**Background**

A builder of positioning and indexing machines needs a servo motor with encoder to turn one axis of each machine. The machines run two shifts a day in production lines. A servo drive in the cabinet turns the motor. The machine's controller keeps its own count of the shaft, separate from the drive's feedback. Encoders on these axes get knocked and fouled, and fitters must change them at the line.

**Goals**

- 0.85 N m rated and 0.92 N m peak at low speed; up to 40 rev/s both ways, where less torque will do.
- Reversal without backlash at the driven shaft.
- Shaft loads of 65 N radial, 8 mm from the shaft's end, and 100 N inward, for 20,000 h at top speed.
- To the controller: 125 cycles and one index a turn, with complements, from 5 V and at most 200 mA.
- An encoder change within half an hour, without opening the motor or setting up the drive again. The index must be settable at the machine.

**Constraints**

- 500 a year.
- Room behind the mounting face: 280 mm, cables included. A cover lies 75 mm above the axis, plugs included; below is open.
- Mass up to 2.8 kg.
- NEMA 23 mounting, axis level; shaft 6.35 mm, 21 mm long, with a flat.
- Drive: two phases, 170 V chopped, 2 A peak each; it reads a resolver at 7 V.
- Cable plugs: two MIL-C-26482 shell 10, six contacts; one MIL-C-5015 shell 18, ten contacts.
- Indoor dust and oil mist. Touchable metal is earthed; insulation to IEC 60034-1.
- Nothing hangs on the shaft when power is off.

The maker has a motor and instrument works with machining, presswork, winding and assembly, and regional suppliers of castings, forgings, mouldings, extrusions, sheet metal, circuit boards, springs, heat treatment and plating.

## Design

**What the shaft has to carry**

The 65 N acts 18 mm ahead of the front bearing's centre, and the bearings stand 84 mm apart. The front one takes 65 × 102/84 = 79 N, the rear one 14 N. With 100 N of thrust, the front bearing's equivalent load is 0.56 × 79 + 1.6 × 100 = 204 N. A 608 is rated at 3.3 kN: (3300/204)³ = 4,230 million turns, or 29,000 h at 40 rev/s. A thin 8 × 16 × 5 bearing has under half that rating, so under an eighth of the life.

The 6.35 mm shaft sees 65 × 12/25.1 = 31 MPa in bending where it meets the bearing seat, and 920/50.3 = 18 MPa in torsion. Stainless 303 yields at about 240 MPa and endures some 200 MPa of reversed bending; even if the sharp step trebles the 31 MPa, 93 MPa is under half of that. Between the bearings, the 12 mm core bends about 3 µm, little against a 0.1 mm air gap.

**The main choices**

| Choice | Taken | Rejected, and why |
|---|---|---|
| Drive | direct | 5:1 gearhead: backlash, and a motor at 200 rev/s |
| Rotor | 50 teeth, axial magnets | smooth magnets at 0.7 T: 320 conductors × 0.7 × 0.060 × 0.015 × 2 A = 0.40 N m |
| Encoder | own unit behind the motor | built into the motor: shorter, but a change opens the motor |
| Coupling | Oldham | one-piece beam: passes the shaft's float on as thrust |
| Motor plugs | facing rearward | on the lid: the receptacles end nearly 69 mm up, leaving 6 mm for plugs |
| Encoder plug | on the can's side | on its end: the receptacle ends at 265 mm, leaving 15 mm for plug and cable |

**Torque from fifty teeth**

The rotor is 30 mm across, with six toothed cups of 9 mm on three samarium-cobalt rings. Over this 54 mm, 0.85 N m needs a gap shear of 0.85/(2π × 0.015² × 0.054) = 11 kPa, and the peak needs 12 kPa. I expect the 0.1 mm gap to give that; a test must confirm it.

Eight poles stand 45° apart, which is 6.25 tooth pitches. Neighbours are thus a quarter pitch apart and form two phases. Each pole has 40 turns of 0.5 mm wire. A phase has 2.14 Ω, so the coils lose 2² × 2.14 = 8.6 W cold.

At 40 rev/s the current alternates at 2 kHz, and rated torque would need 0.85 × 251/2 = 107 V of back-EMF. The winding's inductance takes its share of the 170 V as well, so torque falls toward top speed.

The resolver uses eight of the same stator sheets and eight of the same rotor sheets, so it repeats with the motor's teeth. Its hub turns on the shaft until a set screw locks it, through a plugged hole in the closed motor.

**Keeping a 0.1 mm gap round**

The stack is ground outside, shrunk into a steel shell and then honed. Shell and front cap meet on a 53 mm spigot with 0.02 mm play; the rear housing registers on the ground stack itself.

The shell is steel because aluminium would outgrow the stack by about 0.05 mm over 80 K and lose most of its 0.06 mm grip. The aluminium rear housing does loosen so, from 0.02 to 0.07 mm of play; whether the tie screws then hold it central must be worked out. The ring would see 210,000 × 0.06/54 = 233 MPa on a rigid stack. The stack gives about a quarter of that, which leaves 175 MPa, and near 220 MPa at the tight end of the fits. S235 has under a tenth in hand there, on an estimate, so it isn't shown to hold: the shell must change to S355, or the stack's give be worked out, before release.

**Float that must not reach the encoder**

A 30 N wave washer holds the rotor forward. Inward thrust overcomes it and shifts the rotor 0.1 mm, the play of the front bearing's circlip in its groove; fits and bearing play add to this. The coupling disc has 0.3 mm on each side, 0.6 mm in all.

The encoder has its own two bearings and a round grooved flange under two half clamps. Loosened, it turns to set the index. Its 125 lines are slots 0.45 mm wide, coarse enough to laser-cut in steel foil, which survives knocks that break glass.

**Wires between motor and plugs**

Four phase leads and six resolver leads rise through a window in the rear housing and an 8 mm grommet into the junction box. Two keyed connectors there let the wired receptacles come off. The adapter is stepped to 27.6 mm above the axis and carries a 1 mm window cover there; with receptacles centred at 41 mm, plugs up to 24.8 mm across clear the cover. Outside the slots, the phase winding keeps 2 mm from earthed metal, through air and along surfaces: the coils clear the front cap by 2.1 mm, and the board's soldered tails clear the rear housing by 2.4 mm. Eight leads join the encoder's board to its receptacle. No cable moves or passes through the adapter.

**Pieces, materials and processes**

| Pieces | Material | Process and what it asks |
|---|---|---|
| Front cap, rear housing, rear cover | 6061-T6 | turned, then milled or drilled; bearing seats cut in one chucking with their registers; painted |
| Stator shell | S235 | turned from tube |
| Stator and rotor laminations | M400-50A | stamped: 64,000 and 58,000 a year justify dies |
| Motor and encoder shafts, resolver hub | 303 | turned and milled; shaft seats ground |
| Slot and terminal insulators | PA6-GF30, PA6 | moulded in plain halves, 0.7° draft |
| Junction box, adapter | 6061-T6 | milled; window corners suit a 10 mm cutter |
| Lid, window covers, gasket | 5052-H32, foam | laser-cut |
| Encoder clamps | S355 | laser-cut, recess milled, zinc-plated |
| Encoder base, spacer, disc clamp | 6061-T6 | turned; the base also milled |
| Code disc, mask | 301 foil | laser-cut |
| Encoder can | A380 | die-cast with a slide for the boss; seats milled |
| Boards | FR4 | etched |

A steel adapter would add 0.6 kg and bring the unit to 3.0 kg. The can's die is lightly used at 500 a year, but a lathe cannot make its boss.

Bought: magnets, bearings, circlips, wave washers, seals, coupling, receptacles, connectors, optics, liners, wire and fasteners.

**Building and changing it**

1. Fit bearing, circlip and dowel in the cap, then the wound stator in its shell, then the rotor.
2. Add housing, resolver and cover; four M3 tie screws close the motor. Fit the seal and phase the resolver.
3. Fit and wire the box.
4. Add coupling hub, adapter and coupling disc.
5. Slide in the encoder, clamp it, cover the adapter's windows, then close the encoder's can.

To change an encoder, the fitter unplugs it, takes off one side window cover, undoes four clamp screws and draws it out with its hub. The hub leaves the adapter after 36 mm; 37 mm are free behind, with the cables held aside. The new hub's gap is set, and its screw tightened, through that window. One screw sits 21 mm in front of the receptacle's boss and needs an angled key. The motor stays shut and phased.

**Check against the brief**

| Target | Verdict |
|---|---|
| 0.85/0.92 N m | to be tested; rests on the gap shear |
| 40 rev/s | to be tested, with the torque left there and the winding's temperature |
| No backlash | met: the rotor is keyed and bonded to the driven shaft |
| Shaft loads, 20,000 h | met for bearing fatigue, 29,000 h; grease to be tested |
| 125 cycles and index | met by the disc; signals and current to be tested |
| Encoder change, index setting | index met; half an hour to be tested |
| 280 mm deep, 75 mm high | met: 243 mm, with 37 mm left for cables; 57.8 mm over the lid's screws |
| 2.8 kg | met by estimate, 2.4 kg |
| Mounting, shaft, drive, plugs | sizes met: holes on a 47.14 mm square, 38.1 mm pilot, 6.35 × 21 mm shaft with flat, plug shells 10, 10 and 18; running with the drive to be tested |
| Dust and oil mist | open: the front bearings of motor and encoder have only their shields, which don't keep out oil mist; they must change to rubber-sealed ones, then be tested |
| Earth and insulation | to be tested |
| No holding without power | met; no brake fitted |
| 500 a year | processes suit it; not costed |

Left open, the adapter's four windows, 38 × 36 mm, would let the turning coupling catch a fitter's fingers. A 1 mm plate under two screws closes each. The top one lies beneath the motor's plugs, and its screw heads clear them by 1.2 mm; it comes off only with the plugs out. An encoder change needs just one side cover off, which may still lengthen it.

A weak spot that stays open: the winding has no thermostat and relies on the drive's current limit. That limit doesn't see the heat of the iron at 2 kHz, so the winding's temperature must be tested at top speed. A thermostat must be added; it needs two contacts and the motor's plugs have one free, so the buyer must be asked how to wire it.

design.py (build123d, millimetres) builds the pieces and their assembly, and ends with product, the parts list, where each made piece names the folder of its shop programs. Its other words: bodies: what moves as one, the first standing still; joins: how the copies of a body hold; joints: a tree, each at 0 in the pose drawn; couples: gears, screws, belts and cables; cables: drawn only; order: each copy with the way it comes from, and how far; show: about six seconds of the product at work; stands: false if it is held, hung or bolted down; mounted: what a wall, door or bench holds; in_place: wound, tied or threaded where it sits; yearly: how many are made in a year; spec: the ratings, loads, sizes and flows of such a product; drives: what moves each axis; tools: tool points with their payload; tolerances: datums, sizes and fits that matter, by piece. Part 1 of 2:

FILE: design.py
"""Size 23 hybrid servo motor with resolver and junction box, coupled through a windowed adapter to a size 25 encoder.

Round pieces are built about their own z axis. Names that end in _X are stations along the motor's axis,
from its mounting face; names that end in _Z are heights within a piece or unit.
"""

import math

from build123d import *


# ---- Threads, fits and edges
PITCH = {2.5: 0.45, 3: 0.5, 4: 0.7}
CLEAR = {2.5: 2.9, 3: 3.4, 4: 4.5}
LEAD = 0.3  # lead-in of bores, spigots and shaft ends
SLIP = 0.04  # play of a spigot, off the shaft
TIGHT = 0.008  # a motor bearing's inner ring on its seat
CLOSE = 0.02  # play of a bonded seat, and of the spigots that centre an air gap
SHRINK = 0.06  # the shell on the ground stator stack
SEAL_ANGLE = 20  # of the lead-ins that a seal passes

# ---- Motor outside; NEMA 23 face
FLANGE, FLANGE_T, FLANGE_R, FLANGE_BLEND = 57.2, 4.8, 3.5, 0.5
MOUNT_SQUARE, MOUNT_HOLE, MOUNT_CHAMFER = 47.14, 5.1, 0.5
PILOT_D, PILOT_PLAY, PILOT_H = 38.1, 0.02, 1.6
BODY_D, MOTOR_L = 57, 118
SHELL_X, HOUSING_X = 10, 62.5
COVER_X = 112
SCREW_R = 24  # circle of the tie screws and of the adapter's screws
TIE_L, TIE_SINK_D, TIE_SINK = 110, 6.4, 4.5
REGISTER_D = 31.75  # the adapter's bore, for the pilots of motor and encoder

# ---- Motor inside
INNER_D, STATOR_D = 53, 54  # free bore, and seat of the laminations
STACK_D = STATOR_D - CLOSE
SHELL_SEAT_D = STACK_D - SHRINK
CAP_SPIGOT, COVER_SPIGOT = 2, 1.7
SHEET, STACK_SHEETS, STACK_X = 0.5, 120, 17  # stacks are built to height within half a sheet; they are drawn with the full count and no varnish
STACK_L = SHEET * STACK_SHEETS
STACK_END_X = STACK_X + STACK_L
STACK_ROOM = 1  # between the stack and the rear housing's shoulder
ROTOR_D, AIR_GAP, TEETH = 30, 0.1, 50
TOOTH_PITCH = 360 / TEETH
TOOTH_W, GROOVE_DEPTH, GROOVE_R = 0.75, 0.8, 0.45
POLES, POLE_TEETH, POLE_W = 8, 5, 4.4
SHOE_W, SHOE_BACK, SLOT_FLOOR = 8.2, 16.4, 21.8  # back and floor: from the axis, along a pole
LAMINATION_HOLE = 3.3
DOWEL_D, DOWEL_HOLE, DOWEL_R, DOWEL_ANGLE = 2, 2.05, 24.5, 260  # one dowel clocks cap and stack; the other stack, housing, resolver and cover
FRONT_DOWEL_L, REAR_DOWEL_L, DOWEL_IN, DOWEL_ROOM = 16, 40, 3, 1  # lengths; how far each enters the stack; room behind an end
FRONT_DOWEL_X, REAR_DOWEL_X = STACK_X + DOWEL_IN - FRONT_DOWEL_L, STACK_END_X - DOWEL_IN
SETS, MAGNET_D, MAGNET_BORE, MAGNET_T = 3, 27, 12.2, 2
SET_L = STACK_L / SETS
CUP_SHEETS = round((SET_L - MAGNET_T) / 2 / SHEET)
KEY_W, KEY_FLOOR, KEY_ROOM, MARK_D, MARK_AT = 3, 4.8, 0.1, 1.5, (10, 0)  # keyway of shaft and resolver hub, with its floor from the axis

# ---- Phase winding: 2 mm from all earthed metal, through air and along surfaces
PAPER_T, WEDGE_LAP = 0.25, 1.35  # liners and wedges; a wedge lies this far over each edge of its liner
END_CHEEK, END_LIP, END_RIM, END_RIM_H = 2, 15.4, 22.9, 6.6  # the slot insulator; lips and rim from the axis
GUARD_ID, GUARD_OD, GUARD_W, GUARD_H = 3.2, 5.1, 12, 7.2
PAPER_L = STACK_L + 2 * END_CHEEK
PLASTIC_DRAFT = 0.7
COIL_PLAY, COIL_WIRE, COIL_TAIL_Y = 0.05, 0.5, 2.2
COIL_IN, COIL_OUT, COIL_BUILD = 17, 21.4, 3.9  # 40 turns fill 46% of this with copper
COIL_MID = (COIL_IN + COIL_OUT) / 2
RELIEF_ID, RELIEF_OD, FRONT_RELIEF_X, REAR_RELIEF_X = 27, 51.4, 9, 88.2  # room for the end turns in the cap, and for the board in the housing
RING_OD, RING_ID, RING_T, RING_NOTCH, DOWEL_NOTCH = 51, 31.8, 1.0, 3.8, 2.8  # connection board
RING_X = STACK_END_X + GUARD_H
TAIL_HOLE, TAIL_OUT, LEAD_HOLE, LEAD_PITCH, LEAD_R = 0.8, 0.6, 0.9, 3.2, 23

# ---- Bearings: 608 in the motor, 6900 in the encoder
BEARING_D, LIP_D, BALL_D = 22, 19, 3.2
MOTOR_BEARING = (8, 12.5, 7)  # bore, inner ring's outside, width
ENCODER_BEARING = (10, 13.8, 6)
CIRCLIP_T, CIRCLIP_SLOT, BORE_GROOVE_D, SHAFT_GROOVE_D = 1, 1.1, 23, 9.6  # DIN 472 22 x 1 and DIN 471 10 x 1
SMALL_CLIP_T, SMALL_CLIP_SLOT, SMALL_GROOVE_D = 0.8, 0.9, 7.6  # DIN 471 8 x 0.8
WAVE_OD, WAVE_ID, WAVE_T, WAVE_HIGH, WAVE_FREE = 21.6, 17.8, 0.3, 1.2, 1.7  # fitted and free height
FRONT_BEARING_X, REAR_BEARING_X = 1.5, 85.5
FRONT_CLIP_X = FRONT_BEARING_X + MOTOR_BEARING[2]
WAVE_X = REAR_BEARING_X + MOTOR_BEARING[2]
WEB_END_X, WEB_HOLE_D, COVER_HOLE_D = 95, 12, 7.5
CAP_HOLE_D = 16  # admits a press sleeve to the front bearing's inner ring, and the circlip
COVER_PILOT_H, SEAL_D, SEAL_W, SEAL_LEAD = 4.6, 12.7, 3.2, 1  # inch shaft seal 1/4 x 1/2 x 1/8 in the cover's pilot
SEAL_X = MOTOR_L + COVER_PILOT_H - SEAL_W

# ---- Motor shaft
SHAFT_D, SHAFT_OUT, SHAFT_END_X, SEAT_X, CORE_D, NECK_D = 6.35, 21, 136.5, -1, 12, 7.8
STOP_D, STOP_L = 13.6, 3  # the collar that the rotor's sheets are stacked against
FLAT_DEPTH, FLAT_L = 0.5, 16
CENTRE_D = 2  # centre holes

# ---- Resolver
RESOLVER_X, RESOLVER_SHEETS, RESOLVER_BUILD = 101, 8, 3
RESOLVER_L = SHEET * RESOLVER_SHEETS
SLEEVE_PLAY, SLEEVE_T, SLEEVE_L, SLEEVE_R = 0.05, 0.7, 1.9, 0.2  # the terminal insulator's sleeves in the slots
CHEEK_T, RIM_H, RIM_OUT, LIP_IN = 0.8, 3.8, 22.3, 16.0
WINDING_LINING = SLEEVE_PLAY + SLEEVE_T + COIL_PLAY
WINDING_IN, WINDING_OUT = SHOE_BACK + WINDING_LINING, SLOT_FLOOR - WINDING_LINING
WINDING_MID = (WINDING_IN + WINDING_OUT) / 2
HUB_X, HUB_L, HUB_COLLAR_D, HUB_BORE, SET_SCREW_L = 99, 18.5, 16, SHAFT_D + 0.03, 4
HUB_SEAT_L = RESOLVER_X + RESOLVER_L - HUB_X
TRIM_X, TRIM_ANGLE, TRIM_TAP, TRIM_PLUG_L = 115, 292.5, 6, 4  # the hub's set screw, and the plugged hole that leads to it from below
COVER_ROOM_D, COVER_ROOM_X = 18, 118.2
TERMINALS, TERMINAL_D, TERMINAL_L, TERMINAL_PITCH, TERMINAL_R = 6, 1, 6.8, 2.1, 23.9
BLOCK_W, BLOCK_R = 13.6, 26.2
LEAD_WINDOW, LEAD_WINDOW_R, LEAD_WINDOW_FLOOR, GROMMET_X = 17.4, 3.5, 17, 89

# ---- Junction box; heights from the axis
BOX, BOX_X, BOX_TOP, BOX_FOOT = 57, 48, 53.5, 10
BOX_END_X, BOX_MID_X = BOX_X + BOX, BOX_X + BOX / 2
LID_T, LID_SCREW_IN, EDGE_R = 1.5, 3, 0.6
LEDGE_W, LEDGE_DEPTH, LID_GASKET_T, LID_GASKET_W = 1.5, 1, 1.5, 3.5  # the lid lands on the rim and squeezes the foam by a third
BOX_WALL, BOX_REAR_WALL, BOX_FRONT_R, BOX_REAR_R = 3, 7.5, 10, 5.5
GROMMET_HOLE, GROMMET_BORE, GROMMET_OD, GROMMET_PANEL, GROMMET_LIP = 12, 8, 16, 1.5, 2
BOX_FLOOR = BODY_D / 2 + GROMMET_PANEL
BOX_SCREW_X, BOX_SCREW_Y, BOX_SPOT_D, BOX_SPOT_Z, BOX_TAP = 91.6, 12.5, 5, 24.2, 7.5
EARTH_X, EARTH_Y, EARTH_TAP, LID_TAP, PORT_TAP = 62, -21, 6.2, 7.5, 4.8
LID_SCREWS = [(LID_SCREW_IN - BOX / 2, side * (BOX / 2 - LID_SCREW_IN)) for side in (-1, 1)] + [(BOX / 2 - LID_SCREW_IN, 0)]
TAG_T, TAG_BEND, TAG_EYE, TAG_RISE, STAR_T = 0.3, 4.5, 6, 45, 0.4
LINK_PITCH, LINK_H, LINK_WALL, LINK_L, LINK_GRIP, LINK_NOSE = 3, 6.85, 0.7, 16.9, 7.8, 6.2  # in-line connectors between motor and receptacles
LINK_X, LINK_Y, LINK_PIN_D, PHASE_WAYS = 66.8, 12.8, 0.64, 4
LINK_Z = BOX_FLOOR + LINK_H / 2

# ---- Bayonet receptacles, MIL-C-26482 shell 10
PORT_Y, PORT_Z, PORT_HOLE = 14.3, 41, 15
PT_FLANGE, PT_FLANGE_T, PT_HOLES, PT_HOLE_D, PT_BARREL_D, PT_BARREL_L, PT_MOUTH_D = 23.8, 1.6, 18.3, 3.05, 15, 11.6, 12.6
PT_SLEEVE_D, PT_SLEEVE_L, PT_INSERT_D, PT_FLOOR_Z, PT_CONTACT_R, CUP_OUT = 14.3, 7, 10.6, 4.5, 3.3, 3
FLANGE_GASKET_T, GASKET_SEATED = 0.5, 0.4

# ---- Adapter
ADAPTER, ADAPTER_L, ADAPTER_STEP, ADAPTER_FLANGE_T = 70, 60, 27.6, 12.7
WINDOW_L, WINDOW_W, WINDOW_R = 36, 38, 5.2
ADAPTER_WALL = ADAPTER_L - ADAPTER_FLANGE_T - WINDOW_L
PLATE_T, PLATE_W, PLATE_LAP, PLATE_GAP, PLATE_TAP = 1, 55, 4, 0.2, 5.5  # window covers: they lap the front wall and stop short of the flange
PLATE_L = WINDOW_L + PLATE_LAP - PLATE_GAP
PLATE_SCREWS = [(-24, 0), (24, 0)]  # on the top cover, the heads lie beside the plugs' lowest points
ACCESS_D, CLAMP_TAP = 6, 8.2  # holes for the screws into the motor and their key; depth of the clamps' threads
CLAMP_SQUARE, CLAMP_T, CLAMP_GAP, CLAMP_R = 55, 5, 14.6, 1
CLAMP_LIFT = 0.1  # each clamp rides on the encoder's lip, this far off the adapter
KEY_HOLE_D = 4  # on the far side, for the key of the motor hub's screw, with the shaft at 90 degrees
ENCODER_X = MOTOR_L + ADAPTER_L

# ---- Oldham coupling
COUPLING_D, COUPLING_X, COUPLING_HUB_L, COUPLING_DISC_L = 25.4, 125.3, 11.5, 8.4
TENON_W, TENON_H, SLIT_Z, SLIT_W = 7.6, 3.7, 6.7, 0.6
PINCH_X, PINCH_Z, PINCH_SEAT = 8, 3.3, 3.5  # the hub's clamp screw
COUPLING_GAP = 0.3  # each side of the disc, set with a shim: the motor shaft's float doesn't reach the encoder
COUPLING_END_X = COUPLING_X + 2 * (COUPLING_HUB_L + COUPLING_GAP) + COUPLING_DISC_L

# ---- Encoder, size 25 servo flange; heights from its mounting face
ENCODER_TURN = -25
SERVO_D, SERVO_LIP, SERVO_GROOVE_D, SERVO_GROOVE_Z, CAN_Z = 63.5, 2.5, 58.4, 5.6, 7.2
CLAMP_BORE, CLAMP_RECESS = SERVO_GROOVE_D + 0.6, SERVO_D + 0.7
CAN_L, CAN_MOUTH_D, CAN_D, CAN_END_D, CAN_PARTING, CAN_EDGE_R = 57.8, 63, 63.8, 60.4, 24.2, 2
BOSS_W, BOSS_Z, BOSS_R, BOSS_H, BOSS_DRAFT, BOSS_BLEND = 35, 38.3, 3.5, 42.8, 1, 1.5
BOSS_ROOT, BOSS_FALL = 22, 4
POST_R, POST_ANGLES, SINK_D, SINK_DROP = 24, (90, 210, 330), 6.72, 0.3

# ---- Encoder inside
ENCODER_PILOT_H, BASE_D, BASE_H, SEAT_D, SEAT_L = 7.6, 56, 22, 59, 6.5
ORING_ID, ORING_CORD, ORING_GROOVE_D, ORING_GROOVE_W, ORING_Z, ORING_LEAD = 56, 1.5, 56.6, 2.1, 10.3, 1.5
CAN_IN_D, CAN_IN_END_D, CAN_IN_R, BOSS_HOLE_D, BOSS_TAP = 58.4, 56, 1, 26.5, 6
SEAT_A_Z, SEAT_B_Z, SPACER_ID = -5.5, 12.5, 18
SPACER_Z = SEAT_A_Z + ENCODER_BEARING[2]
SPACER_L = SEAT_B_Z - SPACER_Z - WAVE_HIGH
COLLAR_Z, CLIP_Z = SEAT_B_Z + ENCODER_BEARING[2], SEAT_A_Z - CIRCLIP_T
STUB_D, STUB_L, COLLAR_D, TABLE_D, TABLE_T, NOSE_D, NOSE_H, NOSE_TAP = 9.525, 22, 12.5, 22, 2, 8, 0.9, 5.5
STUB_Z = -ENCODER_PILOT_H - 0.4 - STUB_L
UNDERCUT_D, UNDERCUT_DEPTH = 10.2, 0.3  # in the table, round the nose: the disc lies flat, clear of the root's radius
DISC_Z, DISC_D, FOIL, MASK_GAP = 25, 40, 0.2, 0.6
LINES = 125
TRACK, INDEX_TRACK, LINE_W = (16.2, 19.2), (13.8, 15.2), 0.45
DISC_CLAMP_D, DISC_CLAMP_T = 20, 2.2
OPTIC_R, EMITTER_D, EMITTER_L, DETECTOR_W, DETECTOR_PITCH = 17, 8, 6, 9, 2.54
CHANNEL_W, CHANNEL_DEPTH, WIRE_R = 3, 4.5, 24.6
RIB_W, RIB_R, RIB_IN, RIB_DRAFT, RIB_EDGE_R = 2.6, 26.2, 4, 1.3, 0.6  # the can's rib, at its tip; it keys into the base's channel
LOW_POST, HIGH_POST, POST_AF, POST_STUD, POST_TAP = 8, 30, 5.5, 6, 7
BOARD_D, BOARD_T, BOARD_HOLE, BOARD_NOTCH = 55.6, 1.6, 3.2, 3.6
BOARD_Z = BASE_H + LOW_POST
CAN_DRAW = 0.3  # the posts end this short of the end wall, so that the screws clamp the can's mouth on the base
CAN_WALL_Z = BOARD_Z + BOARD_T + HIGH_POST + CAN_DRAW - CAN_Z
MASK_Z = DISC_Z + FOIL + MASK_GAP
HEADER_PITCH, HEADER_HOLE, HEADER_H, PLUG_H = 2, 0.75, 6, 8
OUTPUT_AT, OUTPUT_WAYS, LAMP_AT = (0, -9), 8, (14, 13)

# ---- Threaded receptacle, MIL-C-5015 shell 18, thread 1 1/8-18
MS_FLANGE, MS_FLANGE_T, MS_HOLES, MS_HOLE_D, MS_BARREL_D, MS_BARREL_L, MS_PITCH, MS_DEPTH, MS_TURNS = 35, 3.2, 27, 3.05, 28.6, 18.6, 1.41, 0.75, 12
MS_MOUTH_D, MS_SLEEVE_D, MS_SLEEVE_L, MS_INSERT_D, MS_FLOOR_Z, MS_SPACING = 24.2, 25.4, 8, 22, 6, 4.8
MS_CONTACTS = [((k - (n - 1) / 2) * MS_SPACING, row * MS_SPACING) for row, n in ((-1, 3), (0, 4), (1, 3)) for k in range(n)]
AXIS_Z = 64.9

UP = (Align.CENTER, Align.CENTER, Align.MIN)
DOWN = (Align.CENTER, Align.CENTER, Align.MAX)
OUTWARD = (Align.MIN, Align.CENTER)


def polar(r, angle):
    return r * math.cos(math.radians(angle)), r * math.sin(math.radians(angle))


def square(side):
    return [(i * side / 2, j * side / 2) for i, j in ((1, 1), (-1, 1), (-1, -1), (1, -1))]


def row(count, pitch):
    return [(k - (count - 1) / 2) * pitch for k in range(count)]


TIES = [polar(SCREW_R, 45 + 90 * k) for k in range(4)]
DOWEL = polar(DOWEL_R, DOWEL_ANGLE)
ADAPTER_SCREWS = [polar(SCREW_R, 90 * k) for k in range(4)]
WINDOW_SEATS = [Rot(0, 0, 90 * k) * Location((0, ADAPTER / 2 if k else ADAPTER_STEP, ADAPTER_WALL - PLATE_LAP + PLATE_L / 2), (-90, 0, 0)) for k in range(4)]  # on the adapter: top, near, below, far
POSTS = [polar(POST_R, a) for a in POST_ANGLES]
PT_CONTACTS = [polar(PT_CONTACT_R, 90 + 60 * k) for k in range(6)]
DETECTOR_PINS = [(x, y) for y in row(3, DETECTOR_PITCH) for x in row(2, DETECTOR_PITCH)]


# ---- Features
def step(d, z0, z1, mode=Mode.ADD):
    """A round step from z0 to z1, at each place that is active."""
    with Locations((0, 0, z0)):
        Cylinder(d / 2, z1 - z0, align=UP, mode=mode)


def bore(d, z0, z1):
    step(d, z0, z1, Mode.SUBTRACT)


def tapped(d, depth):
    """A blind thread down from z = 0, drilled three pitches deeper."""
    bore(d, -depth, 0)
    bore(d - PITCH[d], -depth - 3 * PITCH[d], 0)


def rims(body, *rings):
    """The round edges about the z axis, each given by diameter and height."""
    about_z = body.edges().filter_by(GeomType.CIRCLE).filter_by(lambda e: math.hypot(e.arc_center.X, e.arc_center.Y) < 1e-3)
    return [e for e in about_z for d, z in rings if abs(2 * e.radius - d) < 1e-3 and abs(e.arc_center.Z - z) < 1e-3]


def centre_hole(z, way):
    with Locations(Location((0, 0, z), (90 + 90 * way, 0, 0))):
        Cone(0, CENTRE_D / 2, CENTRE_D / 2 / math.tan(math.radians(30)), align=DOWN, mode=Mode.SUBTRACT)


def seal_rise(length):
    """How far a seal's lead-in of that length rises."""
    return length * math.tan(math.radians(SEAL_ANGLE))


def relief(z0, z1):
    """A ring-shaped room round a bearing's boss."""
    with BuildSketch(Plane.XY.offset(z0)) as ring:
        Circle(RELIEF_OD / 2)
        Circle(RELIEF_ID / 2, mode=Mode.SUBTRACT)
    extrude(ring.sketch, amount=z1 - z0, mode=Mode.SUBTRACT)


def keyway(z0, z1):
    """On +y, full width from z0 to z1, with round ends beyond."""
    with BuildSketch(Plane.XZ.offset(-KEY_FLOOR)) as slot:
        with Locations((0, (z0 + z1) / 2)):
            SlotCenterToCenter(z1 - z0, KEY_W, rotation=90)
    extrude(slot.sketch, amount=-CORE_D, mode=Mode.SUBTRACT)


def octagon(apothem, mode=Mode.ADD):
    """With a side square to each pole."""
    RegularPolygon(apothem, POLES, major_radius=False, rotation=180 / POLES, mode=mode)


# ---- Motor case
def make_front_cap():
    top, spigot = SHELL_X + CAP_SPIGOT, INNER_D - CLOSE
    with BuildPart() as cap:
        step(2 * FLANGE, 0, FLANGE_T)
        step(BODY_D, FLANGE_T, SHELL_X)
        fillet(rims(cap, (BODY_D, FLANGE_T)), FLANGE_BLEND)
        with BuildSketch():
            RectangleRounded(FLANGE, FLANGE, FLANGE_R)
            with Locations(square(MOUNT_SQUARE)):
                Circle(MOUNT_HOLE / 2, mode=Mode.SUBTRACT)
        extrude(amount=SHELL_X, mode=Mode.INTERSECT)
        step(PILOT_D - PILOT_PLAY, -PILOT_H, 0)
        step(spigot, SHELL_X, top)
        bore(CAP_HOLE_D, -PILOT_H, top)
        bore(LIP_D, FRONT_BEARING_X - 0.5, top)
        bore(BEARING_D, FRONT_BEARING_X, top)
        bore(BORE_GROOVE_D, FRONT_CLIP_X, FRONT_CLIP_X + CIRCLIP_SLOT)
        chamfer(rims(cap, (PILOT_D - PILOT_PLAY, -PILOT_H), (BODY_D, SHELL_X), (spigot, top), (BEARING_D, top)), LEAD)
        relief(FRONT_RELIEF_X, top)
        with Locations([(*at, FLANGE_T) for at in square(MOUNT_SQUARE)]):
            Cone(MOUNT_HOLE / 2, MOUNT_HOLE / 2 + MOUNT_CHAMFER, MOUNT_CHAMFER, align=DOWN, mode=Mode.SUBTRACT)
        with Locations(TIES):
            bore(3, 0, FRONT_RELIEF_X)
        with Locations(DOWEL):
            bore(DOWEL_D, FRONT_DOWEL_X - DOWEL_ROOM, FRONT_RELIEF_X)
    return cap.part


def make_stator_shell():
    length = HOUSING_X - SHELL_X
    with BuildPart() as shell:
        step(BODY_D, 0, length)
        bore(INNER_D, 0, length)
        bore(SHELL_SEAT_D, STACK_X - SHELL_X, length)
        chamfer(rims(shell, (BODY_D, 0), (BODY_D, length), (INNER_D, 0), (SHELL_SEAT_D, length)), LEAD)
    return shell.part


def make_rear_housing():
    length, web, window_z = COVER_X - HOUSING_X, REAR_BEARING_X - HOUSING_X, GROMMET_X - HOUSING_X
    with BuildPart() as housing:
        step(BODY_D, 0, length)
        bore(STATOR_D, 0, STACK_END_X + STACK_ROOM - HOUSING_X)
        bore(INNER_D, 0, web)
        bore(BEARING_D, 0, WAVE_X + WAVE_HIGH - HOUSING_X)
        bore(WEB_HOLE_D, 0, length)
        bore(INNER_D, WEB_END_X - HOUSING_X, length)
        bore(STATOR_D, RESOLVER_X - HOUSING_X, length)
        chamfer(rims(housing, (BODY_D, 0), (BODY_D, length), (STATOR_D, 0), (STATOR_D, length), (BEARING_D, web)), LEAD)
        relief(web, REAR_RELIEF_X - HOUSING_X)
        with Locations(TIES):
            bore(CLEAR[3], web, WEB_END_X - HOUSING_X)
        with Locations(DOWEL):
            bore(DOWEL_D, web, WEB_END_X - HOUSING_X)
        with BuildSketch(Plane.XZ.offset(-LEAD_WINDOW_FLOOR)):  # the leads' way into the box
            with Locations((0, window_z)):
                RectangleRounded(LEAD_WINDOW, LEAD_WINDOW, LEAD_WINDOW_R)
        extrude(amount=-BODY_D / 2, mode=Mode.SUBTRACT)
        with Locations([Location((side * BOX_SCREW_Y, BOX_SPOT_Z, BOX_SCREW_X - HOUSING_X), (-90, 0, 0)) for side in (-1, 1)]):
            bore(BOX_SPOT_D, 0, BOX_SPOT_D)
            tapped(3, BOX_TAP)
    return housing.part


def make_rear_cover():
    face = MOTOR_L - COVER_X
    top = face + COVER_PILOT_H
    with BuildPart() as cover:
        step(STATOR_D - SLIP, -COVER_SPIGOT, 0)
        step(BODY_D, 0, face)
        step(REGISTER_D - SLIP, face, top)
        bore(COVER_ROOM_D, -COVER_SPIGOT, COVER_ROOM_X - COVER_X)
        bore(COVER_HOLE_D, 0, top)
        bore(SEAL_D, SEAL_X - COVER_X, top)
        chamfer(rims(cover, (STATOR_D - SLIP, -COVER_SPIGOT), (BODY_D, 0), (BODY_D, face), (REGISTER_D - SLIP, top), (SEAL_D, top)), LEAD)
        with Locations([(*at, face) for at in TIES]):
            CounterBoreHole(CLEAR[3] / 2, TIE_SINK_D / 2, TIE_SINK)
        with Locations(ADAPTER_SCREWS):
            bore(3, -COVER_SPIGOT, face)
        with Locations(DOWEL):
            bore(DOWEL_HOLE, -COVER_SPIGOT, REAR_DOWEL_X + REAR_DOWEL_L + DOWEL_ROOM - COVER_X)
        with Locations(Rot(0, 0, TRIM_ANGLE) * Location((0, 0, TRIM_X - COVER_X), (0, 90, 0))):  # the way to the resolver hub's set screw
            bore(4 - PITCH[4], 0, BODY_D / 2)
            bore(4, BODY_D / 2 - TRIM_TAP, BODY_D / 2 + 1)
    return cover.part


# ---- Stator
def slots(inset, radius=0):
    """The room between the poles, with the bore, when the iron is lined inset thick; radius rounds the slots' corners."""
    with BuildSketch() as room:
        octagon(SLOT_FLOOR - inset)
        with PolarLocations(SHOE_BACK, POLES):
            Rectangle(SLOT_FLOOR, POLE_W + 2 * inset, align=OUTWARD, mode=Mode.SUBTRACT)
        with PolarLocations(SHOE_BACK + inset, POLES):
            Rectangle(3 + inset, SHOE_W, align=(Align.MAX, Align.CENTER), mode=Mode.SUBTRACT)
        if radius:
            _, roots, _, *floors = room.vertices().group_by(lambda v: round(math.hypot(v.X, v.Y), 3))
            fillet([corner for corners in (roots, *floors) for corner in corners], radius)
    return room.sketch


def groove(r):
    """The gap between two teeth whose tips lie at radius r, centred on the origin."""
    with BuildSketch() as gap:
        RectangleRounded(2 * GROOVE_DEPTH, 2 * math.pi * r / TEETH - TOOTH_W, GROOVE_R)
    return gap.sketch


def make_stator_lamination():
    tips = ROTOR_D / 2 + AIR_GAP
    room, gap = slots(0), groove(tips)
    with BuildPart() as lamination:
        with BuildSketch() as face:
            Circle(STACK_D / 2)
            add(room, mode=Mode.SUBTRACT)
            Circle(tips, mode=Mode.SUBTRACT)
            fillet(face.vertices().filter_by(lambda v: tips + 0.5 < math.hypot(v.X, v.Y) < STATOR_D / 2 - 1), SHEET)
            with PolarLocations(0, POLES), PolarLocations(tips, POLE_TEETH - 1, -(POLE_TEETH - 2) / 2 * TOOTH_PITCH, (POLE_TEETH - 1) * TOOTH_PITCH):
                add(gap, mode=Mode.SUBTRACT)
            with Locations(TIES):
                Circle(LAMINATION_HOLE / 2, mode=Mode.SUBTRACT)
            with Locations(DOWEL):
                Circle(DOWEL_HOLE / 2, mode=Mode.SUBTRACT)
        extrude(amount=SHEET)
    return lamination.part


def make_slot_insulator():
    """A cheek on the stack's end at z = 0, through which the liners stand. Rim and lips hold the end turns; four guards shield the tie screws and carry the board."""
    iron = slots(0, SHEET)
    with BuildSketch() as outline:
        with Locations(TIES):
            Circle(GUARD_OD / 2)
        octagon(SCREW_R, Mode.INTERSECT)
        octagon(END_RIM)
        with Locations(TIES):
            Circle(GUARD_ID / 2, mode=Mode.SUBTRACT)
    with BuildSketch() as inside:
        octagon(SLOT_FLOOR)
        with Locations(TIES):
            Circle(GUARD_OD / 2, mode=Mode.SUBTRACT)
    with BuildPart() as former:
        with BuildSketch():
            add(outline.sketch)
            add(iron, mode=Mode.SUBTRACT)
            octagon(END_LIP, Mode.SUBTRACT)
        extrude(amount=END_CHEEK)
        with BuildSketch(Plane.XY.offset(END_CHEEK)):
            add(outline.sketch)
            add(inside.sketch, mode=Mode.SUBTRACT)
            with PolarLocations(END_LIP, POLES):
                Rectangle(SHOE_BACK - END_LIP, SHOE_W, align=OUTWARD)
        extrude(amount=GUARD_H - END_CHEEK, taper=PLASTIC_DRAFT)
        with BuildSketch(Plane.XY.offset(END_RIM_H)):  # only the guards keep their full height
            Circle(STATOR_D / 2)
            with PolarLocations(SCREW_R, 4, 45):
                Rectangle(2 * GUARD_OD, GUARD_W, mode=Mode.SUBTRACT)
        extrude(amount=GUARD_H, mode=Mode.SUBTRACT)
    return former.part


def one_slot():
    """Keeps what lies between the first two poles."""
    Polygon((0, 0), (STATOR_D, 0), polar(STATOR_D, 360 / POLES), align=None, mode=Mode.INTERSECT)


def make_slot_liner():
    iron, lined = slots(CLOSE, SHEET), slots(CLOSE + PAPER_T, SHEET - PAPER_T)
    with BuildSketch() as section:
        add(iron)
        add(lined, mode=Mode.SUBTRACT)
        one_slot()
    with BuildPart() as liner:
        extrude(section.sketch, amount=PAPER_L)
    return liner.part


def make_slot_wedge():
    """A creased strip that closes the liner's mouth, under the coils."""
    seat = SHOE_BACK + CLOSE + PAPER_T
    with BuildSketch() as section:
        octagon(seat + PAPER_T)
        octagon(seat, Mode.SUBTRACT)
        with PolarLocations(seat, POLES):
            Rectangle(4 * PAPER_T, SHOE_W - 2 * WEDGE_LAP, mode=Mode.SUBTRACT)
        one_slot()
    with BuildPart() as wedge:
        extrude(section.sketch, amount=PAPER_L)
    return wedge.part


def turns(length, lining, cheek, build, start):
    """The section, at start from the axis, of the turns round one pole of a stack that stands on z = 0."""
    wide, long = POLE_W + 2 * lining, length + 2 * cheek
    with BuildSketch(Plane.YZ.offset(start)) as section:
        with Locations((0, length / 2)):
            RectangleRounded(wide + 2 * build, long + 2 * build, build)
            Rectangle(wide, long, mode=Mode.SUBTRACT)
    return section.sketch


def make_phase_coil():
    """Every second coil of a phase is wound the other way."""
    section = turns(STACK_L, CLOSE + PAPER_T + COIL_PLAY, END_CHEEK, COIL_BUILD, COIL_IN)
    with BuildPart() as coil:
        extrude(section, amount=COIL_OUT - COIL_IN)
        with Locations((COIL_MID, -COIL_TAIL_Y), (COIL_MID, COIL_TAIL_Y)):  # its two ends
            step(COIL_WIRE, STACK_L + END_CHEEK + COIL_BUILD / 2, STACK_L + GUARD_H + RING_T + TAIL_OUT)
    return coil.part


def make_connection_board():
    with BuildPart() as board:
        with BuildSketch():
            Circle(RING_OD / 2)
            Circle(RING_ID / 2, mode=Mode.SUBTRACT)
            with PolarLocations(SCREW_R + RING_NOTCH / 2, 4, 45):
                SlotCenterToCenter(RING_NOTCH, RING_NOTCH, mode=Mode.SUBTRACT)
            with PolarLocations(DOWEL_R + DOWEL_NOTCH / 2, 1, DOWEL_ANGLE):
                SlotCenterToCenter(DOWEL_NOTCH, DOWEL_NOTCH, mode=Mode.SUBTRACT)
            with PolarLocations(COIL_MID, POLES), Locations((0, -COIL_TAIL_Y), (0, COIL_TAIL_Y)):
                Circle(TAIL_HOLE / 2, mode=Mode.SUBTRACT)
            with Locations([(x, LEAD_R) for x in row(PHASE_WAYS, LEAD_PITCH)]):
                Circle(LEAD_HOLE / 2, mode=Mode.SUBTRACT)
        extrude(amount=RING_T)
    return board.part


# ---- Rotor
def make_motor_shaft():
    seat, core = MOTOR_BEARING[0] + TIGHT, CORE_D - CLOSE
    with BuildPart() as shaft:
        step(SHAFT_D, -SHAFT_OUT, SHAFT_END_X - SEAL_LEAD)
        with Locations((0, 0, SHAFT_END_X)):
            Cone(SHAFT_D / 2, SHAFT_D / 2 - seal_rise(SEAL_LEAD), SEAL_LEAD, align=DOWN)
        step(NECK_D, WAVE_X, HUB_X)
        step(seat, SEAT_X, FRONT_BEARING_X - SMALL_CLIP_SLOT)
        step(SMALL_GROOVE_D, FRONT_BEARING_X - SMALL_CLIP_SLOT, FRONT_BEARING_X)
        step(seat, FRONT_BEARING_X, WAVE_X)
        step(core, FRONT_CLIP_X, REAR_BEARING_X)
        step(STOP_D, STACK_X - STOP_L, STACK_X)
        chamfer(rims(shaft, (SHAFT_D, -SHAFT_OUT), (seat, SEAT_X), (core, FRONT_CLIP_X), (core, REAR_BEARING_X)), LEAD)
        centre_hole(-SHAFT_OUT, 1)
        centre_hole(SHAFT_END_X, -1)
        keyway(STACK_X, REAR_BEARING_X)
        with Locations((0, SHAFT_D / 2 - FLAT_DEPTH, -SHAFT_OUT)):
            Box(SHAFT_D, SHAFT_D, FLAT_L, align=(Align.CENTER, Align.MIN, Align.MIN), mode=Mode.SUBTRACT)
    return shaft.part


def make_rotor_lamination():
    """For the motor's cups and the resolver. The key lies a quarter pitch from a groove, so a sheet that is turned over
    stands half a pitch from the others; the small hole tells its two sides apart."""
    gap = groove(ROTOR_D / 2)
    with BuildPart() as lamination:
        with BuildSketch():
            Circle(ROTOR_D / 2)
            with PolarLocations(ROTOR_D / 2, TEETH, 90 + TOOTH_PITCH / 4):
                add(gap, mode=Mode.SUBTRACT)
            Circle(CORE_D / 2, mode=Mode.SUBTRACT)
            with Locations((0, KEY_FLOOR + KEY_ROOM)):
                RectangleRounded(KEY_W - CLOSE, KEY_W, SHEET / 2, align=(Align.CENTER, Align.MIN))
            with Locations(MARK_AT):
                Circle(MARK_D / 2, mode=Mode.SUBTRACT)
        extrude(amount=SHEET)
    return lamination.part


def make_rotor_magnet():
    with BuildPart() as magnet:
        step(MAGNET_D, 0, MAGNET_T)
        bore(MAGNET_BORE, 0, MAGNET_T)
        chamfer(magnet.edges().filter_by(GeomType.CIRCLE), 0.2)
    return magnet.part


# ---- Resolver
def make_terminal_insulator():
    """A cheek on the stack's end at z = 0, with sleeves down into the slots, a rim and lips that hold the end turns, and a block for the terminals."""
    lined, iron = slots(SLEEVE_PLAY + SLEEVE_T, SLEEVE_R), slots(SLEEVE_PLAY, SHEET)
    with BuildPart() as former:
        with BuildSketch():
            octagon(RIM_OUT)
            add(lined, mode=Mode.SUBTRACT)
            octagon(LIP_IN, Mode.SUBTRACT)
        extrude(amount=CHEEK_T, taper=PLASTIC_DRAFT)
        with BuildSketch():
            add(iron)
            add(lined, mode=Mode.SUBTRACT)
        extrude(amount=-SLEEVE_L)
        with BuildSketch():
            octagon(RIM_OUT)
            octagon(WINDING_OUT + COIL_PLAY, Mode.SUBTRACT)
            with PolarLocations(LIP_IN, POLES):
                Rectangle(WINDING_IN - COIL_PLAY - LIP_IN, SHOE_W, align=OUTWARD)
        extrude(amount=RIM_H, taper=PLASTIC_DRAFT)
        with BuildSketch():
            with Locations((0, RIM_OUT - 0.5)):
                Rectangle(BLOCK_W, BLOCK_R, align=(Align.CENTER, Align.MIN))
            Circle(BLOCK_R, mode=Mode.INTERSECT)
        extrude(amount=RIM_H, taper=PLASTIC_DRAFT)
        with Locations([(x, TERMINAL_R) for x in row(TERMINALS, TERMINAL_PITCH)]):
            bore(TERMINAL_D + 0.1, CHEEK_T, RIM_H)
    return former.part


def make_resolver_winding():
    """Eight coils in one run of wire, with the crossovers laced in a ring and six ends led to the terminals."""
    section, top, wire = turns(RESOLVER_L, WINDING_LINING, CHEEK_T, RESOLVER_BUILD, WINDING_IN), -CHEEK_T - RESOLVER_BUILD, 0.3
    with BuildPart() as coil:
        extrude(section, amount=WINDING_OUT - WINDING_IN)
    with BuildPart() as winding:
        step(2 * WINDING_MID + 2, top - 0.7, top + 0.1)
        bore(2 * WINDING_MID - 2, top - 0.7, top + 0.1)
        with PolarLocations(0, POLES):
            add(coil.part)
        for x in row(TERMINALS, TERMINAL_PITCH):
            with Locations(Location((x, 0, top - 0.4), (-90, 0, 0))):
                step(wire, math.sqrt(WINDING_MID**2 - x**2), TERMINAL_R)
            with Locations((x, TERMINAL_R)):  # wrapped round the pin
                step(TERMINAL_D + 2 * wire, top - 1, top - 0.1)
                bore(TERMINAL_D, top - 1, top)
    return winding.part


def make_terminal_pin():
    with BuildPart() as pin:
        step(TERMINAL_D, 0, TERMINAL_L - CHEEK_T)
        chamfer(pin.edges().filter_by(GeomType.CIRCLE), 0.15)
    return pin.part


def make_resolver_hub():
    """Its sheets are keyed; the hub itself turns on the shaft until the set screw, on -y, locks it in phase."""
    with BuildPart() as hub:
        step(CORE_D - CLOSE, 0, HUB_SEAT_L)
        step(HUB_COLLAR_D, HUB_SEAT_L, HUB_L)
        bore(HUB_BORE, 0, HUB_L)
        chamfer(rims(hub, (CORE_D - CLOSE, 0), (HUB_COLLAR_D, HUB_L), (HUB_BORE, 0)), LEAD)
        keyway(0, HUB_SEAT_L)
        with Locations(Location((0, 0, TRIM_X - HUB_X), (90, 0, 0))):
            bore(3, 0, HUB_COLLAR_D)
    return hub.part


# ---- Junction box; its origin lies on the motor's axis, under its middle
def box_room(grow=0):
    """The box's room in plan, larger by grow all round; its front corners carry lid screws."""
    with BuildSketch() as room:
        with Locations(((BOX_WALL - BOX_REAR_WALL) / 2, 0)):
            Rectangle(BOX - BOX_WALL - BOX_REAR_WALL + 2 * grow, BOX - 2 * BOX_WALL + 2 * grow)
        fillet(room.vertices().group_by(Axis.X)[0], BOX_FRONT_R + grow)
        fillet(room.vertices().group_by(Axis.X)[-1], BOX_REAR_R + grow)
    return room.sketch


def make_junction_box():
    room, ledge = box_room(), box_room(LEDGE_W)
    with BuildPart() as box:
        with BuildSketch(Plane.XY.offset(BOX_FOOT)):
            Rectangle(BOX, BOX)
        extrude(amount=BOX_TOP - BOX_FOOT)
        Cylinder(BODY_D / 2, BOX, rotation=(0, 90, 0), mode=Mode.SUBTRACT)  # saddle
        with BuildSketch(Plane.XY.offset(BOX_FLOOR)):
            add(room)
        extrude(amount=BOX_TOP - BOX_FLOOR, mode=Mode.SUBTRACT)
        with BuildSketch(Plane.XY.offset(BOX_TOP)):
            add(ledge)
        extrude(amount=-LEDGE_DEPTH, mode=Mode.SUBTRACT)
        with Locations((GROMMET_X - BOX_MID_X, 0)):
            bore(GROMMET_HOLE, BOX_FOOT, BOX_FLOOR)
            bore(GROMMET_OD + 1, BOX_FOOT, BOX_FLOOR - GROMMET_PANEL + 0.05)  # flat for the grommet's lower lip
        with Locations([(BOX_SCREW_X - BOX_MID_X, side * BOX_SCREW_Y) for side in (-1, 1)]):
            bore(CLEAR[3], BOX_FOOT, BOX_FLOOR)
        with Locations((EARTH_X - BOX_MID_X, EARTH_Y, BOX_FLOOR)):
            tapped(3, EARTH_TAP)
        with Locations([(*at, BOX_TOP) for at in LID_SCREWS]):
            tapped(3, LID_TAP)
        with Locations([Plane.YZ.offset(BOX / 2).location * Pos(side * PORT_Y, PORT_Z) for side in (-1, 1)]):
            bore(PORT_HOLE, -BOX_REAR_WALL - 1, 0)
            with Locations(square(PT_HOLES)):
                tapped(2.5, PORT_TAP)
    return box.part


def make_box_lid():
    with BuildPart() as lid:
        with BuildSketch():
            RectangleRounded(BOX, BOX, EDGE_R)
            with Locations(LID_SCREWS):
                Circle(CLEAR[3] / 2, mode=Mode.SUBTRACT)
        extrude(amount=LID_T)
    return lid.part


def make_lid_gasket():
    outside, inside = box_room(LEDGE_W - 0.1), box_room(LEDGE_W - 0.1 - LID_GASKET_W)
    with BuildPart() as gasket:
        with BuildSketch():
            add(outside)
            add(inside, mode=Mode.SUBTRACT)
        extrude(amount=LID_GASKET_T)
    return gasket.part


# ---- Adapter and clamps
def make_adapter():
    window_z = ADAPTER_WALL + WINDOW_L / 2
    with BuildPart() as adapter:
        Box(ADAPTER, ADAPTER, ADAPTER_L, align=UP)
        with Locations((0, ADAPTER_STEP)):  # room for the two plugs
            Box(ADAPTER, ADAPTER, ADAPTER_L - ADAPTER_FLANGE_T, align=(Align.CENTER, Align.MIN, Align.MIN), mode=Mode.SUBTRACT)
        with BuildSketch(Plane.XZ, Plane.YZ):
            with Locations((0, window_z)):
                RectangleRounded(WINDOW_W, WINDOW_L, WINDOW_R)
        extrude(amount=ADAPTER / 2, both=True, mode=Mode.SUBTRACT)
        bore(REGISTER_D, 0, ADAPTER_L)
        chamfer(rims(adapter, (REGISTER_D, 0), (REGISTER_D, ADAPTER_L)), LEAD)
        with Locations(ADAPTER_SCREWS):
            bore(CLEAR[3], 0, ADAPTER_WALL)
            bore(ACCESS_D, ADAPTER_L - ADAPTER_FLANGE_T, ADAPTER_L)
        with Locations([(*at, ADAPTER_L) for at in square(CLAMP_SQUARE)]):
            tapped(4, CLAMP_TAP)
        with Locations(Location((0, -PINCH_X, COUPLING_X + PINCH_Z - MOTOR_L), (0, 90, 0))):
            bore(KEY_HOLE_D, 0, ADAPTER / 2)
        with Locations(WINDOW_SEATS), Locations(PLATE_SCREWS):
            tapped(3, PLATE_TAP)
    return adapter.part


def make_window_cover():
    """Keeps fingers off the turning coupling."""
    with BuildPart() as cover:
        with BuildSketch():
            RectangleRounded(PLATE_W, PLATE_L, CLAMP_R)
            with Locations(PLATE_SCREWS):
                Circle(CLEAR[3] / 2, mode=Mode.SUBTRACT)
        extrude(amount=PLATE_T)
    return cover.part


def make_encoder_clamp():
    with BuildPart() as clamp:
        with BuildSketch() as plate:
            with Locations((0, CLAMP_GAP / 2)):
                Rectangle(ADAPTER, (ADAPTER - CLAMP_GAP) / 2, align=(Align.CENTER, Align.MIN))
            Circle(CLAMP_BORE / 2, mode=Mode.SUBTRACT)
            fillet(plate.vertices().filter_by(lambda v: abs(v.X) > CLAMP_RECESS / 2), CLAMP_R)
            with Locations(square(CLAMP_SQUARE)[:2]):
                Circle(CLEAR[4] / 2, mode=Mode.SUBTRACT)
        extrude(amount=CLAMP_T)
        bore(CLAMP_RECESS, 0, SERVO_LIP - CLAMP_LIFT)
    return clamp.part


# ---- Encoder
def make_encoder_base():
    seat_top, pilot = CAN_Z + SEAT_L - 0.5, REGISTER_D - SLIP
    with BuildPart() as base:
        step(pilot, -ENCODER_PILOT_H, 0)
        step(SERVO_D, 0, SERVO_LIP)
        step(SERVO_GROOVE_D, SERVO_LIP, SERVO_GROOVE_Z)
        step(SERVO_D, SERVO_GROOVE_Z, CAN_Z)
        step(SEAT_D - 2 * SLIP, CAN_Z, ORING_Z - ORING_GROOVE_W / 2)
        step(ORING_GROOVE_D, CAN_Z, seat_top)
        step(SEAT_D - 2 * SLIP, ORING_Z + ORING_GROOVE_W / 2, seat_top)
        step(BASE_D, seat_top, BASE_H)
        bore(LIP_D, -ENCODER_PILOT_H, BASE_H)
        bore(BEARING_D, SEAT_A_Z, BASE_H)
        chamfer(rims(base, (pilot, -ENCODER_PILOT_H), (SERVO_D, 0), (SERVO_D, CAN_Z), (SEAT_D - 2 * SLIP, seat_top), (BASE_D, BASE_H), (BEARING_D, BASE_H)), LEAD)
        with Locations([(*at, BASE_H) for at in POSTS]):
            tapped(3, POST_TAP)
        with Locations((OPTIC_R, 0)):
            bore(EMITTER_D + 0.1, BASE_H - EMITTER_L, BASE_H)
        with BuildSketch(Plane.XY.offset(BASE_H)):  # channel for the emitter's leads and the can's rib
            with Locations((OPTIC_R, 0)):
                Rectangle(BASE_D / 2, CHANNEL_W, align=OUTWARD)
        extrude(amount=-CHANNEL_DEPTH, mode=Mode.SUBTRACT)
    return base.part


def make_bearing_spacer():
    """Bonded in the base, it holds the front outer ring on its shoulder. The rear outer ring slides, so the wave washer loads the balls of both bearings."""
    with BuildPart() as spacer:
        step(BEARING_D - CLOSE, 0, SPACER_L)
        bore(SPACER_ID, 0, SPACER_L)
        chamfer(rims(spacer, (BEARING_D - CLOSE, 0), (BEARING_D - CLOSE, SPACER_L)), LEAD)
    return spacer.part


def make_encoder_shaft():
    seat, nose = ENCODER_BEARING[0] - CLOSE, DISC_Z + NOSE_H
    with BuildPart() as shaft:
        step(STUB_D, STUB_Z, CLIP_Z)
        step(seat, STUB_Z + STUB_L, CLIP_Z)
        step(SHAFT_GROOVE_D, CLIP_Z, CLIP_Z + CIRCLIP_SLOT)
        step(seat, CLIP_Z + CIRCLIP_SLOT, COLLAR_Z)
        step(COLLAR_D, COLLAR_Z, DISC_Z)
        step(TABLE_D, DISC_Z - TABLE_T, DISC_Z)
        bore(UNDERCUT_D, DISC_Z - UNDERCUT_DEPTH, DISC_Z)
        step(NOSE_D - SLIP, DISC_Z - UNDERCUT_DEPTH, nose)
        chamfer(rims(shaft, (STUB_D, STUB_Z), (NOSE_D - SLIP, nose)), LEAD)
        chamfer(rims(shaft, (seat, STUB_Z + STUB_L)), 0.2)
        centre_hole(STUB_Z, 1)
        with Locations((0, 0, nose)):
            tapped(3, NOSE_TAP)
        with Locations((0, -STUB_D / 2 + FLAT_DEPTH, STUB_Z)):
            Box(STUB_D, STUB_D, FLAT_L, align=(Align.CENTER, Align.MAX, Align.MIN), mode=Mode.SUBTRACT)
    return shaft.part


def lines(track, angles):
    """Radial slots between two radii."""
    with BuildSketch() as slot:
        with Locations([Rot(0, 0, a) * Pos(sum(track) / 2, 0) for a in angles]):
            SlotOverall(track[1] - track[0], LINE_W)
    return slot.sketch


def make_code_disc():
    main, index = lines(TRACK, [360 / LINES * k for k in range(LINES)]), lines(INDEX_TRACK, [0])
    with BuildPart() as disc:
        with BuildSketch():
            Circle(DISC_D / 2)
            Circle(NOSE_D / 2, mode=Mode.SUBTRACT)
            add([main, index], mode=Mode.SUBTRACT)
        extrude(amount=FOIL)
    return disc.part


def mask_fields():
    """Four fields of two lines, at 0, 1/2, 1/4 and 3/4 of a pitch, and the index."""
    inner, outer = (TRACK[0], TRACK[0] + 1.3), (TRACK[1] - 1.3, TRACK[1])
    fields = [(outer, -2), (outer, 0.5), (inner, -1.75), (inner, 0.75)]
    return [(track, [(first + k) * 360 / LINES for k in range(2)]) for track, first in fields] + [(INDEX_TRACK, [0])]


def make_mask():
    fields = [lines(track, angles) for track, angles in mask_fields()]
    with BuildPart() as mask:
        with BuildSketch():
            with Locations((OPTIC_R, 0)):
                RectangleRounded(DETECTOR_W, DETECTOR_W, 0.5)
            add(fields, mode=Mode.SUBTRACT)
        extrude(amount=FOIL)
    return mask.part


def make_disc_clamp():
    with BuildPart() as clamp:
        step(DISC_CLAMP_D, 0, DISC_CLAMP_T)
        bore(NOSE_D, 0, NOSE_H)
        bore(CLEAR[3], 0, DISC_CLAMP_T)
        chamfer(rims(clamp, (DISC_CLAMP_D, DISC_CLAMP_T)), LEAD)
    return clamp.part


def header_pins(at, ways):
    return [(at[0] + x, at[1]) for x in row(ways, HEADER_PITCH)]


def make_encoder_board():
    with BuildPart() as board:
        with BuildSketch():
            Circle(BOARD_D / 2)
            with Locations((WIRE_R + BOARD_NOTCH / 2, 0)):  # the emitter's leads pass here
                SlotCenterToCenter(BOARD_NOTCH, BOARD_NOTCH, mode=Mode.SUBTRACT)
            with Locations(POSTS):
                Circle(BOARD_HOLE / 2, mode=Mode.SUBTRACT)
            with Locations(header_pins(OUTPUT_AT, OUTPUT_WAYS) + header_pins(LAMP_AT, 2) + [(OPTIC_R + x, y) for x, y in DETECTOR_PINS]):
                Circle(HEADER_HOLE / 2, mode=Mode.SUBTRACT)
        extrude(amount=BOARD_T)
    return board.part


def boss_outline(reach):
    """The boss's section at reach from the axis: drafted toward the can's end, from which its back falls away."""
    wide, front = BOSS_W / 2, CAN_PARTING - BOSS_R
    back = CAN_L - (reach - BOSS_ROOT) * math.tan(math.radians(BOSS_FALL))
    narrow = wide - (back - CAN_PARTING) * math.tan(math.radians(BOSS_DRAFT))
    with BuildSketch(Plane.XZ.offset(reach)) as boss:
        with BuildLine():
            bend = JernArc((wide - BOSS_R, front), (1, 0), BOSS_R, 90)
            Line((0, front), bend @ 0)
            FilletPolyline(bend @ 1, (narrow, back), (0, back), radius=BOSS_R)
            mirror(about=Plane.YZ)
        make_face()
    return boss.sketch

def can_outside(reach=BOSS_H):
    """The can's skin, drafted both ways from the parting; the boss points along -y, out to reach."""
    sections = [boss_outline(BOSS_ROOT), boss_outline(reach)]
    with BuildPart() as can:
        with BuildSketch(Plane.XZ) as wall:
            Polygon((0, 0), (CAN_MOUTH_D / 2, 0), (CAN_D / 2, CAN_PARTING), (CAN_END_D / 2, CAN_L), (0, CAN_L), align=None)
            fillet(wall.vertices().group_by(Axis.Y)[-1].sort_by(Axis.X)[-1], CAN_EDGE_R)
        revolve(axis=Axis.Z)
        loft(sections, ruled=True)
        near_boss = can.edges().filter_by(lambda e: all(abs((e @ t).X) < BOSS_W / 2 + 0.1 and (e @ t).Y < -BOSS_ROOT and (e @ t).Z > 1 for t in (0, 0.5, 1)))
        fillet(near_boss.filter_by(lambda e: all(CAN_END_D / 2 - CAN_EDGE_R + 0.1 < math.hypot((e @ t).X, (e @ t).Y) < CAN_D / 2 + 0.1 for t in (0, 0.5, 1))), BOSS_BLEND)
    return can.part


def can_rib():
    """On +x, drafted from its tip up past the end wall."""
    tip = BASE_H - RIB_IN - CAN_Z
    with BuildPart() as rib:
        with BuildSketch(Plane.XY.offset(tip)):
            with Locations((RIB_R, 0)):
                Rectangle(2 * RIB_W, RIB_W, align=OUTWARD)
        extrude(amount=CAN_L - tip, taper=-RIB_DRAFT)
        fillet(rib.edges().filter_by(lambda e: e.center().Z < CAN_WALL_Z), RIB_EDGE_R)
    return rib.part


def can_room(start=0):
    """The room in the can, from start up to its end wall."""
    wide, rib = CAN_IN_D - start * (CAN_IN_D - CAN_IN_END_D) / CAN_WALL_Z, can_rib()
    with BuildPart() as room:
        with Locations((0, 0, start)):
            Cone(wide / 2, CAN_IN_END_D / 2, CAN_WALL_Z - start, align=UP, rotation=(0, 0, 180))
        fillet(room.edges().group_by(Axis.Z)[-1], CAN_IN_R)
        add(rib, mode=Mode.SUBTRACT)
        fillet(room.edges(Select.NEW), RIB_EDGE_R)
    return room.part


def boss_core(reach=BOSS_H):
    """The drafted hole through the boss, out to reach."""
    slope, start = math.tan(math.radians(2)), BOSS_H / 2
    with BuildPart() as core:
        with Locations(Location((0, -start, BOSS_Z), (90, 0, 0))):
            Cone(BOSS_HOLE_D / 2, BOSS_HOLE_D / 2 + (reach - start) * slope, reach - start, align=UP)
    return core.part


def make_encoder_can():
    skin, room, core = can_outside(), can_room(), boss_core()
    with BuildPart() as can:
        add(skin)
        add([room, core], mode=Mode.SUBTRACT)
        bore(SEAT_D, 0, SEAT_L)
        Cone(SEAT_D / 2 + seal_rise(ORING_LEAD), SEAT_D / 2, ORING_LEAD, align=UP, mode=Mode.SUBTRACT)
        with Locations([(*at, CAN_L) for at in POSTS]):
            CounterSinkHole(CLEAR[3] / 2, SINK_D / 2 + SINK_DROP, CAN_L - CAN_WALL_Z + 1, 90)
        with Locations(Location((0, -BOSS_H, BOSS_Z), (90, 0, 0))), Locations(square(MS_HOLES)):
            tapped(3, BOSS_TAP)
    return can.part


# ---- Bought: screws, with the origin under the head and the shank along -z
def shank(d, length):
    step(d, 0.6 * PITCH[d] - length, 0)
    with Locations((0, 0, -length)):
        Cone(d / 2 - 0.6 * PITCH[d], d / 2, 0.6 * PITCH[d], align=UP)


def hex_socket(across, top, depth):
    with BuildSketch(Plane.XY.offset(top - depth)) as socket:
        RegularPolygon(across / 2, 6, major_radius=False)
    extrude(socket.sketch, amount=depth, mode=Mode.SUBTRACT)


def make_cap_screw(length):
    """ISO 4762, M3."""
    with BuildPart() as screw:
        step(5.5, 0, 3)
        chamfer(rims(screw, (5.5, 3)), 0.3)
        shank(3, length)
        hex_socket(2.5, 3, 1.65)
    return screw.part


def make_pan_screw(d, length):
    """ISO 7045."""
    across, high = {2.5: (5, 2.1), 3: (5.6, 2.4)}[d]
    with BuildPart() as screw:
        step(across, 0, high)
        fillet(rims(screw, (across, high)), 0.55 * high)
        shank(d, length)
        with Locations((0, 0, high)), PolarLocations(0, 2, 0, 180):
            Box(d, 0.25 * d, 0.6 * high, align=DOWN, mode=Mode.SUBTRACT)
    return screw.part


def make_button_screw(d, length):
    """ISO 7380."""
    across, high, key = {3: (5.7, 1.65, 2), 4: (7.6, 2.2, 2.5)}[d]
    with BuildPart() as screw:
        with BuildSketch(Plane.XZ):
            with BuildLine():
                Polyline((0.62 * key, high), (0, high), (0, 0), (across / 2, 0), (across / 2, 0.15 * high))
                RadiusArc((across / 2, 0.15 * high), (0.62 * key, high), -0.6 * across)
            make_face()
        revolve(axis=Axis.Z)
        shank(d, length)
        hex_socket(key, high, 0.6 * high)
    return screw.part


def make_countersunk_screw(length):
    """ISO 10642, M3; the origin lies in the head's face."""
    with BuildPart() as screw:
        Cone(1.5, 3.36, 1.86, align=DOWN)
        shank(3, length)
        hex_socket(2, 0, 1.3)
    return screw.part


def make_set_screw(d, length):
    """ISO 4026."""
    with BuildPart() as screw:
        shank(d, length)
        hex_socket(d / 2, 0, 1.5)
    return screw.part


def make_dowel(length):
    """ISO 2338."""
    with BuildPart() as dowel:
        step(DOWEL_D, 0, length)
        chamfer(dowel.edges().filter_by(GeomType.CIRCLE), 0.2)
    return dowel.part


def make_post(length):
    """Male-female hexagon standoff, M3."""
    with BuildPart() as post:
        with BuildSketch():
            RegularPolygon(POST_AF / 2, 6, major_radius=False, rotation=30)
        extrude(amount=length)
        bore(3, length - POST_STUD, length)
        shank(3, POST_STUD)
    return post.part


# ---- Bought: bearings, rings and seals
def make_inner_ring(bearing):
    d, outside, wide = bearing
    with BuildPart() as ring:
        step(outside, 0, wide)
        bore(d, 0, wide)
        chamfer(rims(ring, (d, 0), (d, wide)), LEAD)
        with Locations((0, 0, wide / 2)):  # raceway
            Torus(outside / 2 + BALL_D / 4, BALL_D / 2 + 0.02, mode=Mode.SUBTRACT)
    return ring.part


def make_outer_ring(bearing):
    """With balls and shields, which stand back from the faces."""
    _, inside, wide = bearing
    with BuildPart() as ring:
        step(BEARING_D, 0, wide)
        bore(inside + 0.1, 0, wide)
        with Locations((0, 0, wide / 2)):
            Torus(inside / 2 + BALL_D / 4, BALL_D / 2)
        bore(LIP_D - 0.5, 0, 0.3)
        bore(LIP_D - 0.5, wide - 0.3, wide)
        chamfer(rims(ring, (BEARING_D, 0), (BEARING_D, wide)), LEAD)
    return ring.part


def make_wave_washer():
    """At its free height, about the middle of its gap."""
    rise = (WAVE_FREE - WAVE_T) / 2
    edges = [Edge.make_spline([(*polar(d / 2, a), (WAVE_HIGH - WAVE_T) / 2 + rise * math.cos(math.radians(3 * a))) for a in range(0, 360, 10)], periodic=True) for d in (WAVE_ID, WAVE_OD)]
    with BuildPart() as washer:
        extrude(Face.make_surface_from_curves(*edges), amount=WAVE_T, dir=(0, 0, 1))
    return washer.part


def make_bore_circlip():
    outer, wide, lug, gap, hole = BORE_GROOVE_D / 2, 2.5, 4.2, 5.1, 2
    reach, across = outer - lug + hole, gap / 2 + hole
    turn = math.asin(across / reach)
    with BuildPart() as ring:
        with BuildSketch() as flat:
            Circle(outer + wide)
            with Locations((0, -0.2 * wide)):
                Circle(outer - 0.8 * wide, mode=Mode.SUBTRACT)
            with Locations(Rot(0, 0, math.degrees(turn))), Locations((-gap / 4, -outer)):
                Rectangle(2 * hole + gap / 2, 2 * lug)
            mirror(about=Plane.YZ)
            Circle(outer, mode=Mode.INTERSECT)
            Rectangle(gap, 2 * outer, align=(Align.CENTER, Align.MAX), mode=Mode.SUBTRACT)
            fillet(flat.vertices(), 0.2 * wide)
            with Locations([(side * across, -reach * math.cos(turn)) for side in (-1, 1)]):
                Circle(hole / 2, mode=Mode.SUBTRACT)
        extrude(amount=CIRCLIP_T)
    return ring.part


def make_shaft_circlip(groove_d, thick):
    wide, lug, lug_w, gap, hole = {SMALL_GROOVE_D: (1.5, 3.2, 2.4, 1.8, 1.2), SHAFT_GROOVE_D: (1.8, 3.3, 3, 2.4, 1.5)}[groove_d]
    inner, across = groove_d / 2, (gap + lug_w) / 2
    with BuildPart() as ring:
        with BuildSketch() as flat:
            with Locations((0, 0.2 * wide)):
                Circle(inner + 0.8 * wide)
            with Locations((-across, -0.6 * inner), (across, -0.6 * inner)):
                Rectangle(lug_w, inner + lug, align=(Align.CENTER, Align.MAX))
            Circle(inner + lug, mode=Mode.INTERSECT)
            Circle(inner, mode=Mode.SUBTRACT)
            Rectangle(gap, inner + 2 * lug, align=(Align.CENTER, Align.MAX), mode=Mode.SUBTRACT)
            fillet(flat.vertices(), 0.15 * wide)
            with Locations([(side * across, -math.sqrt((inner + lug - hole) ** 2 - across**2)) for side in (-1, 1)]):
                Circle(hole / 2, mode=Mode.SUBTRACT)
        extrude(amount=thick)
    return ring.part


def make_can_o_ring():
    with BuildPart() as ring:
        Torus((ORING_ID + ORING_CORD) / 2, ORING_CORD / 2)
    return ring.part
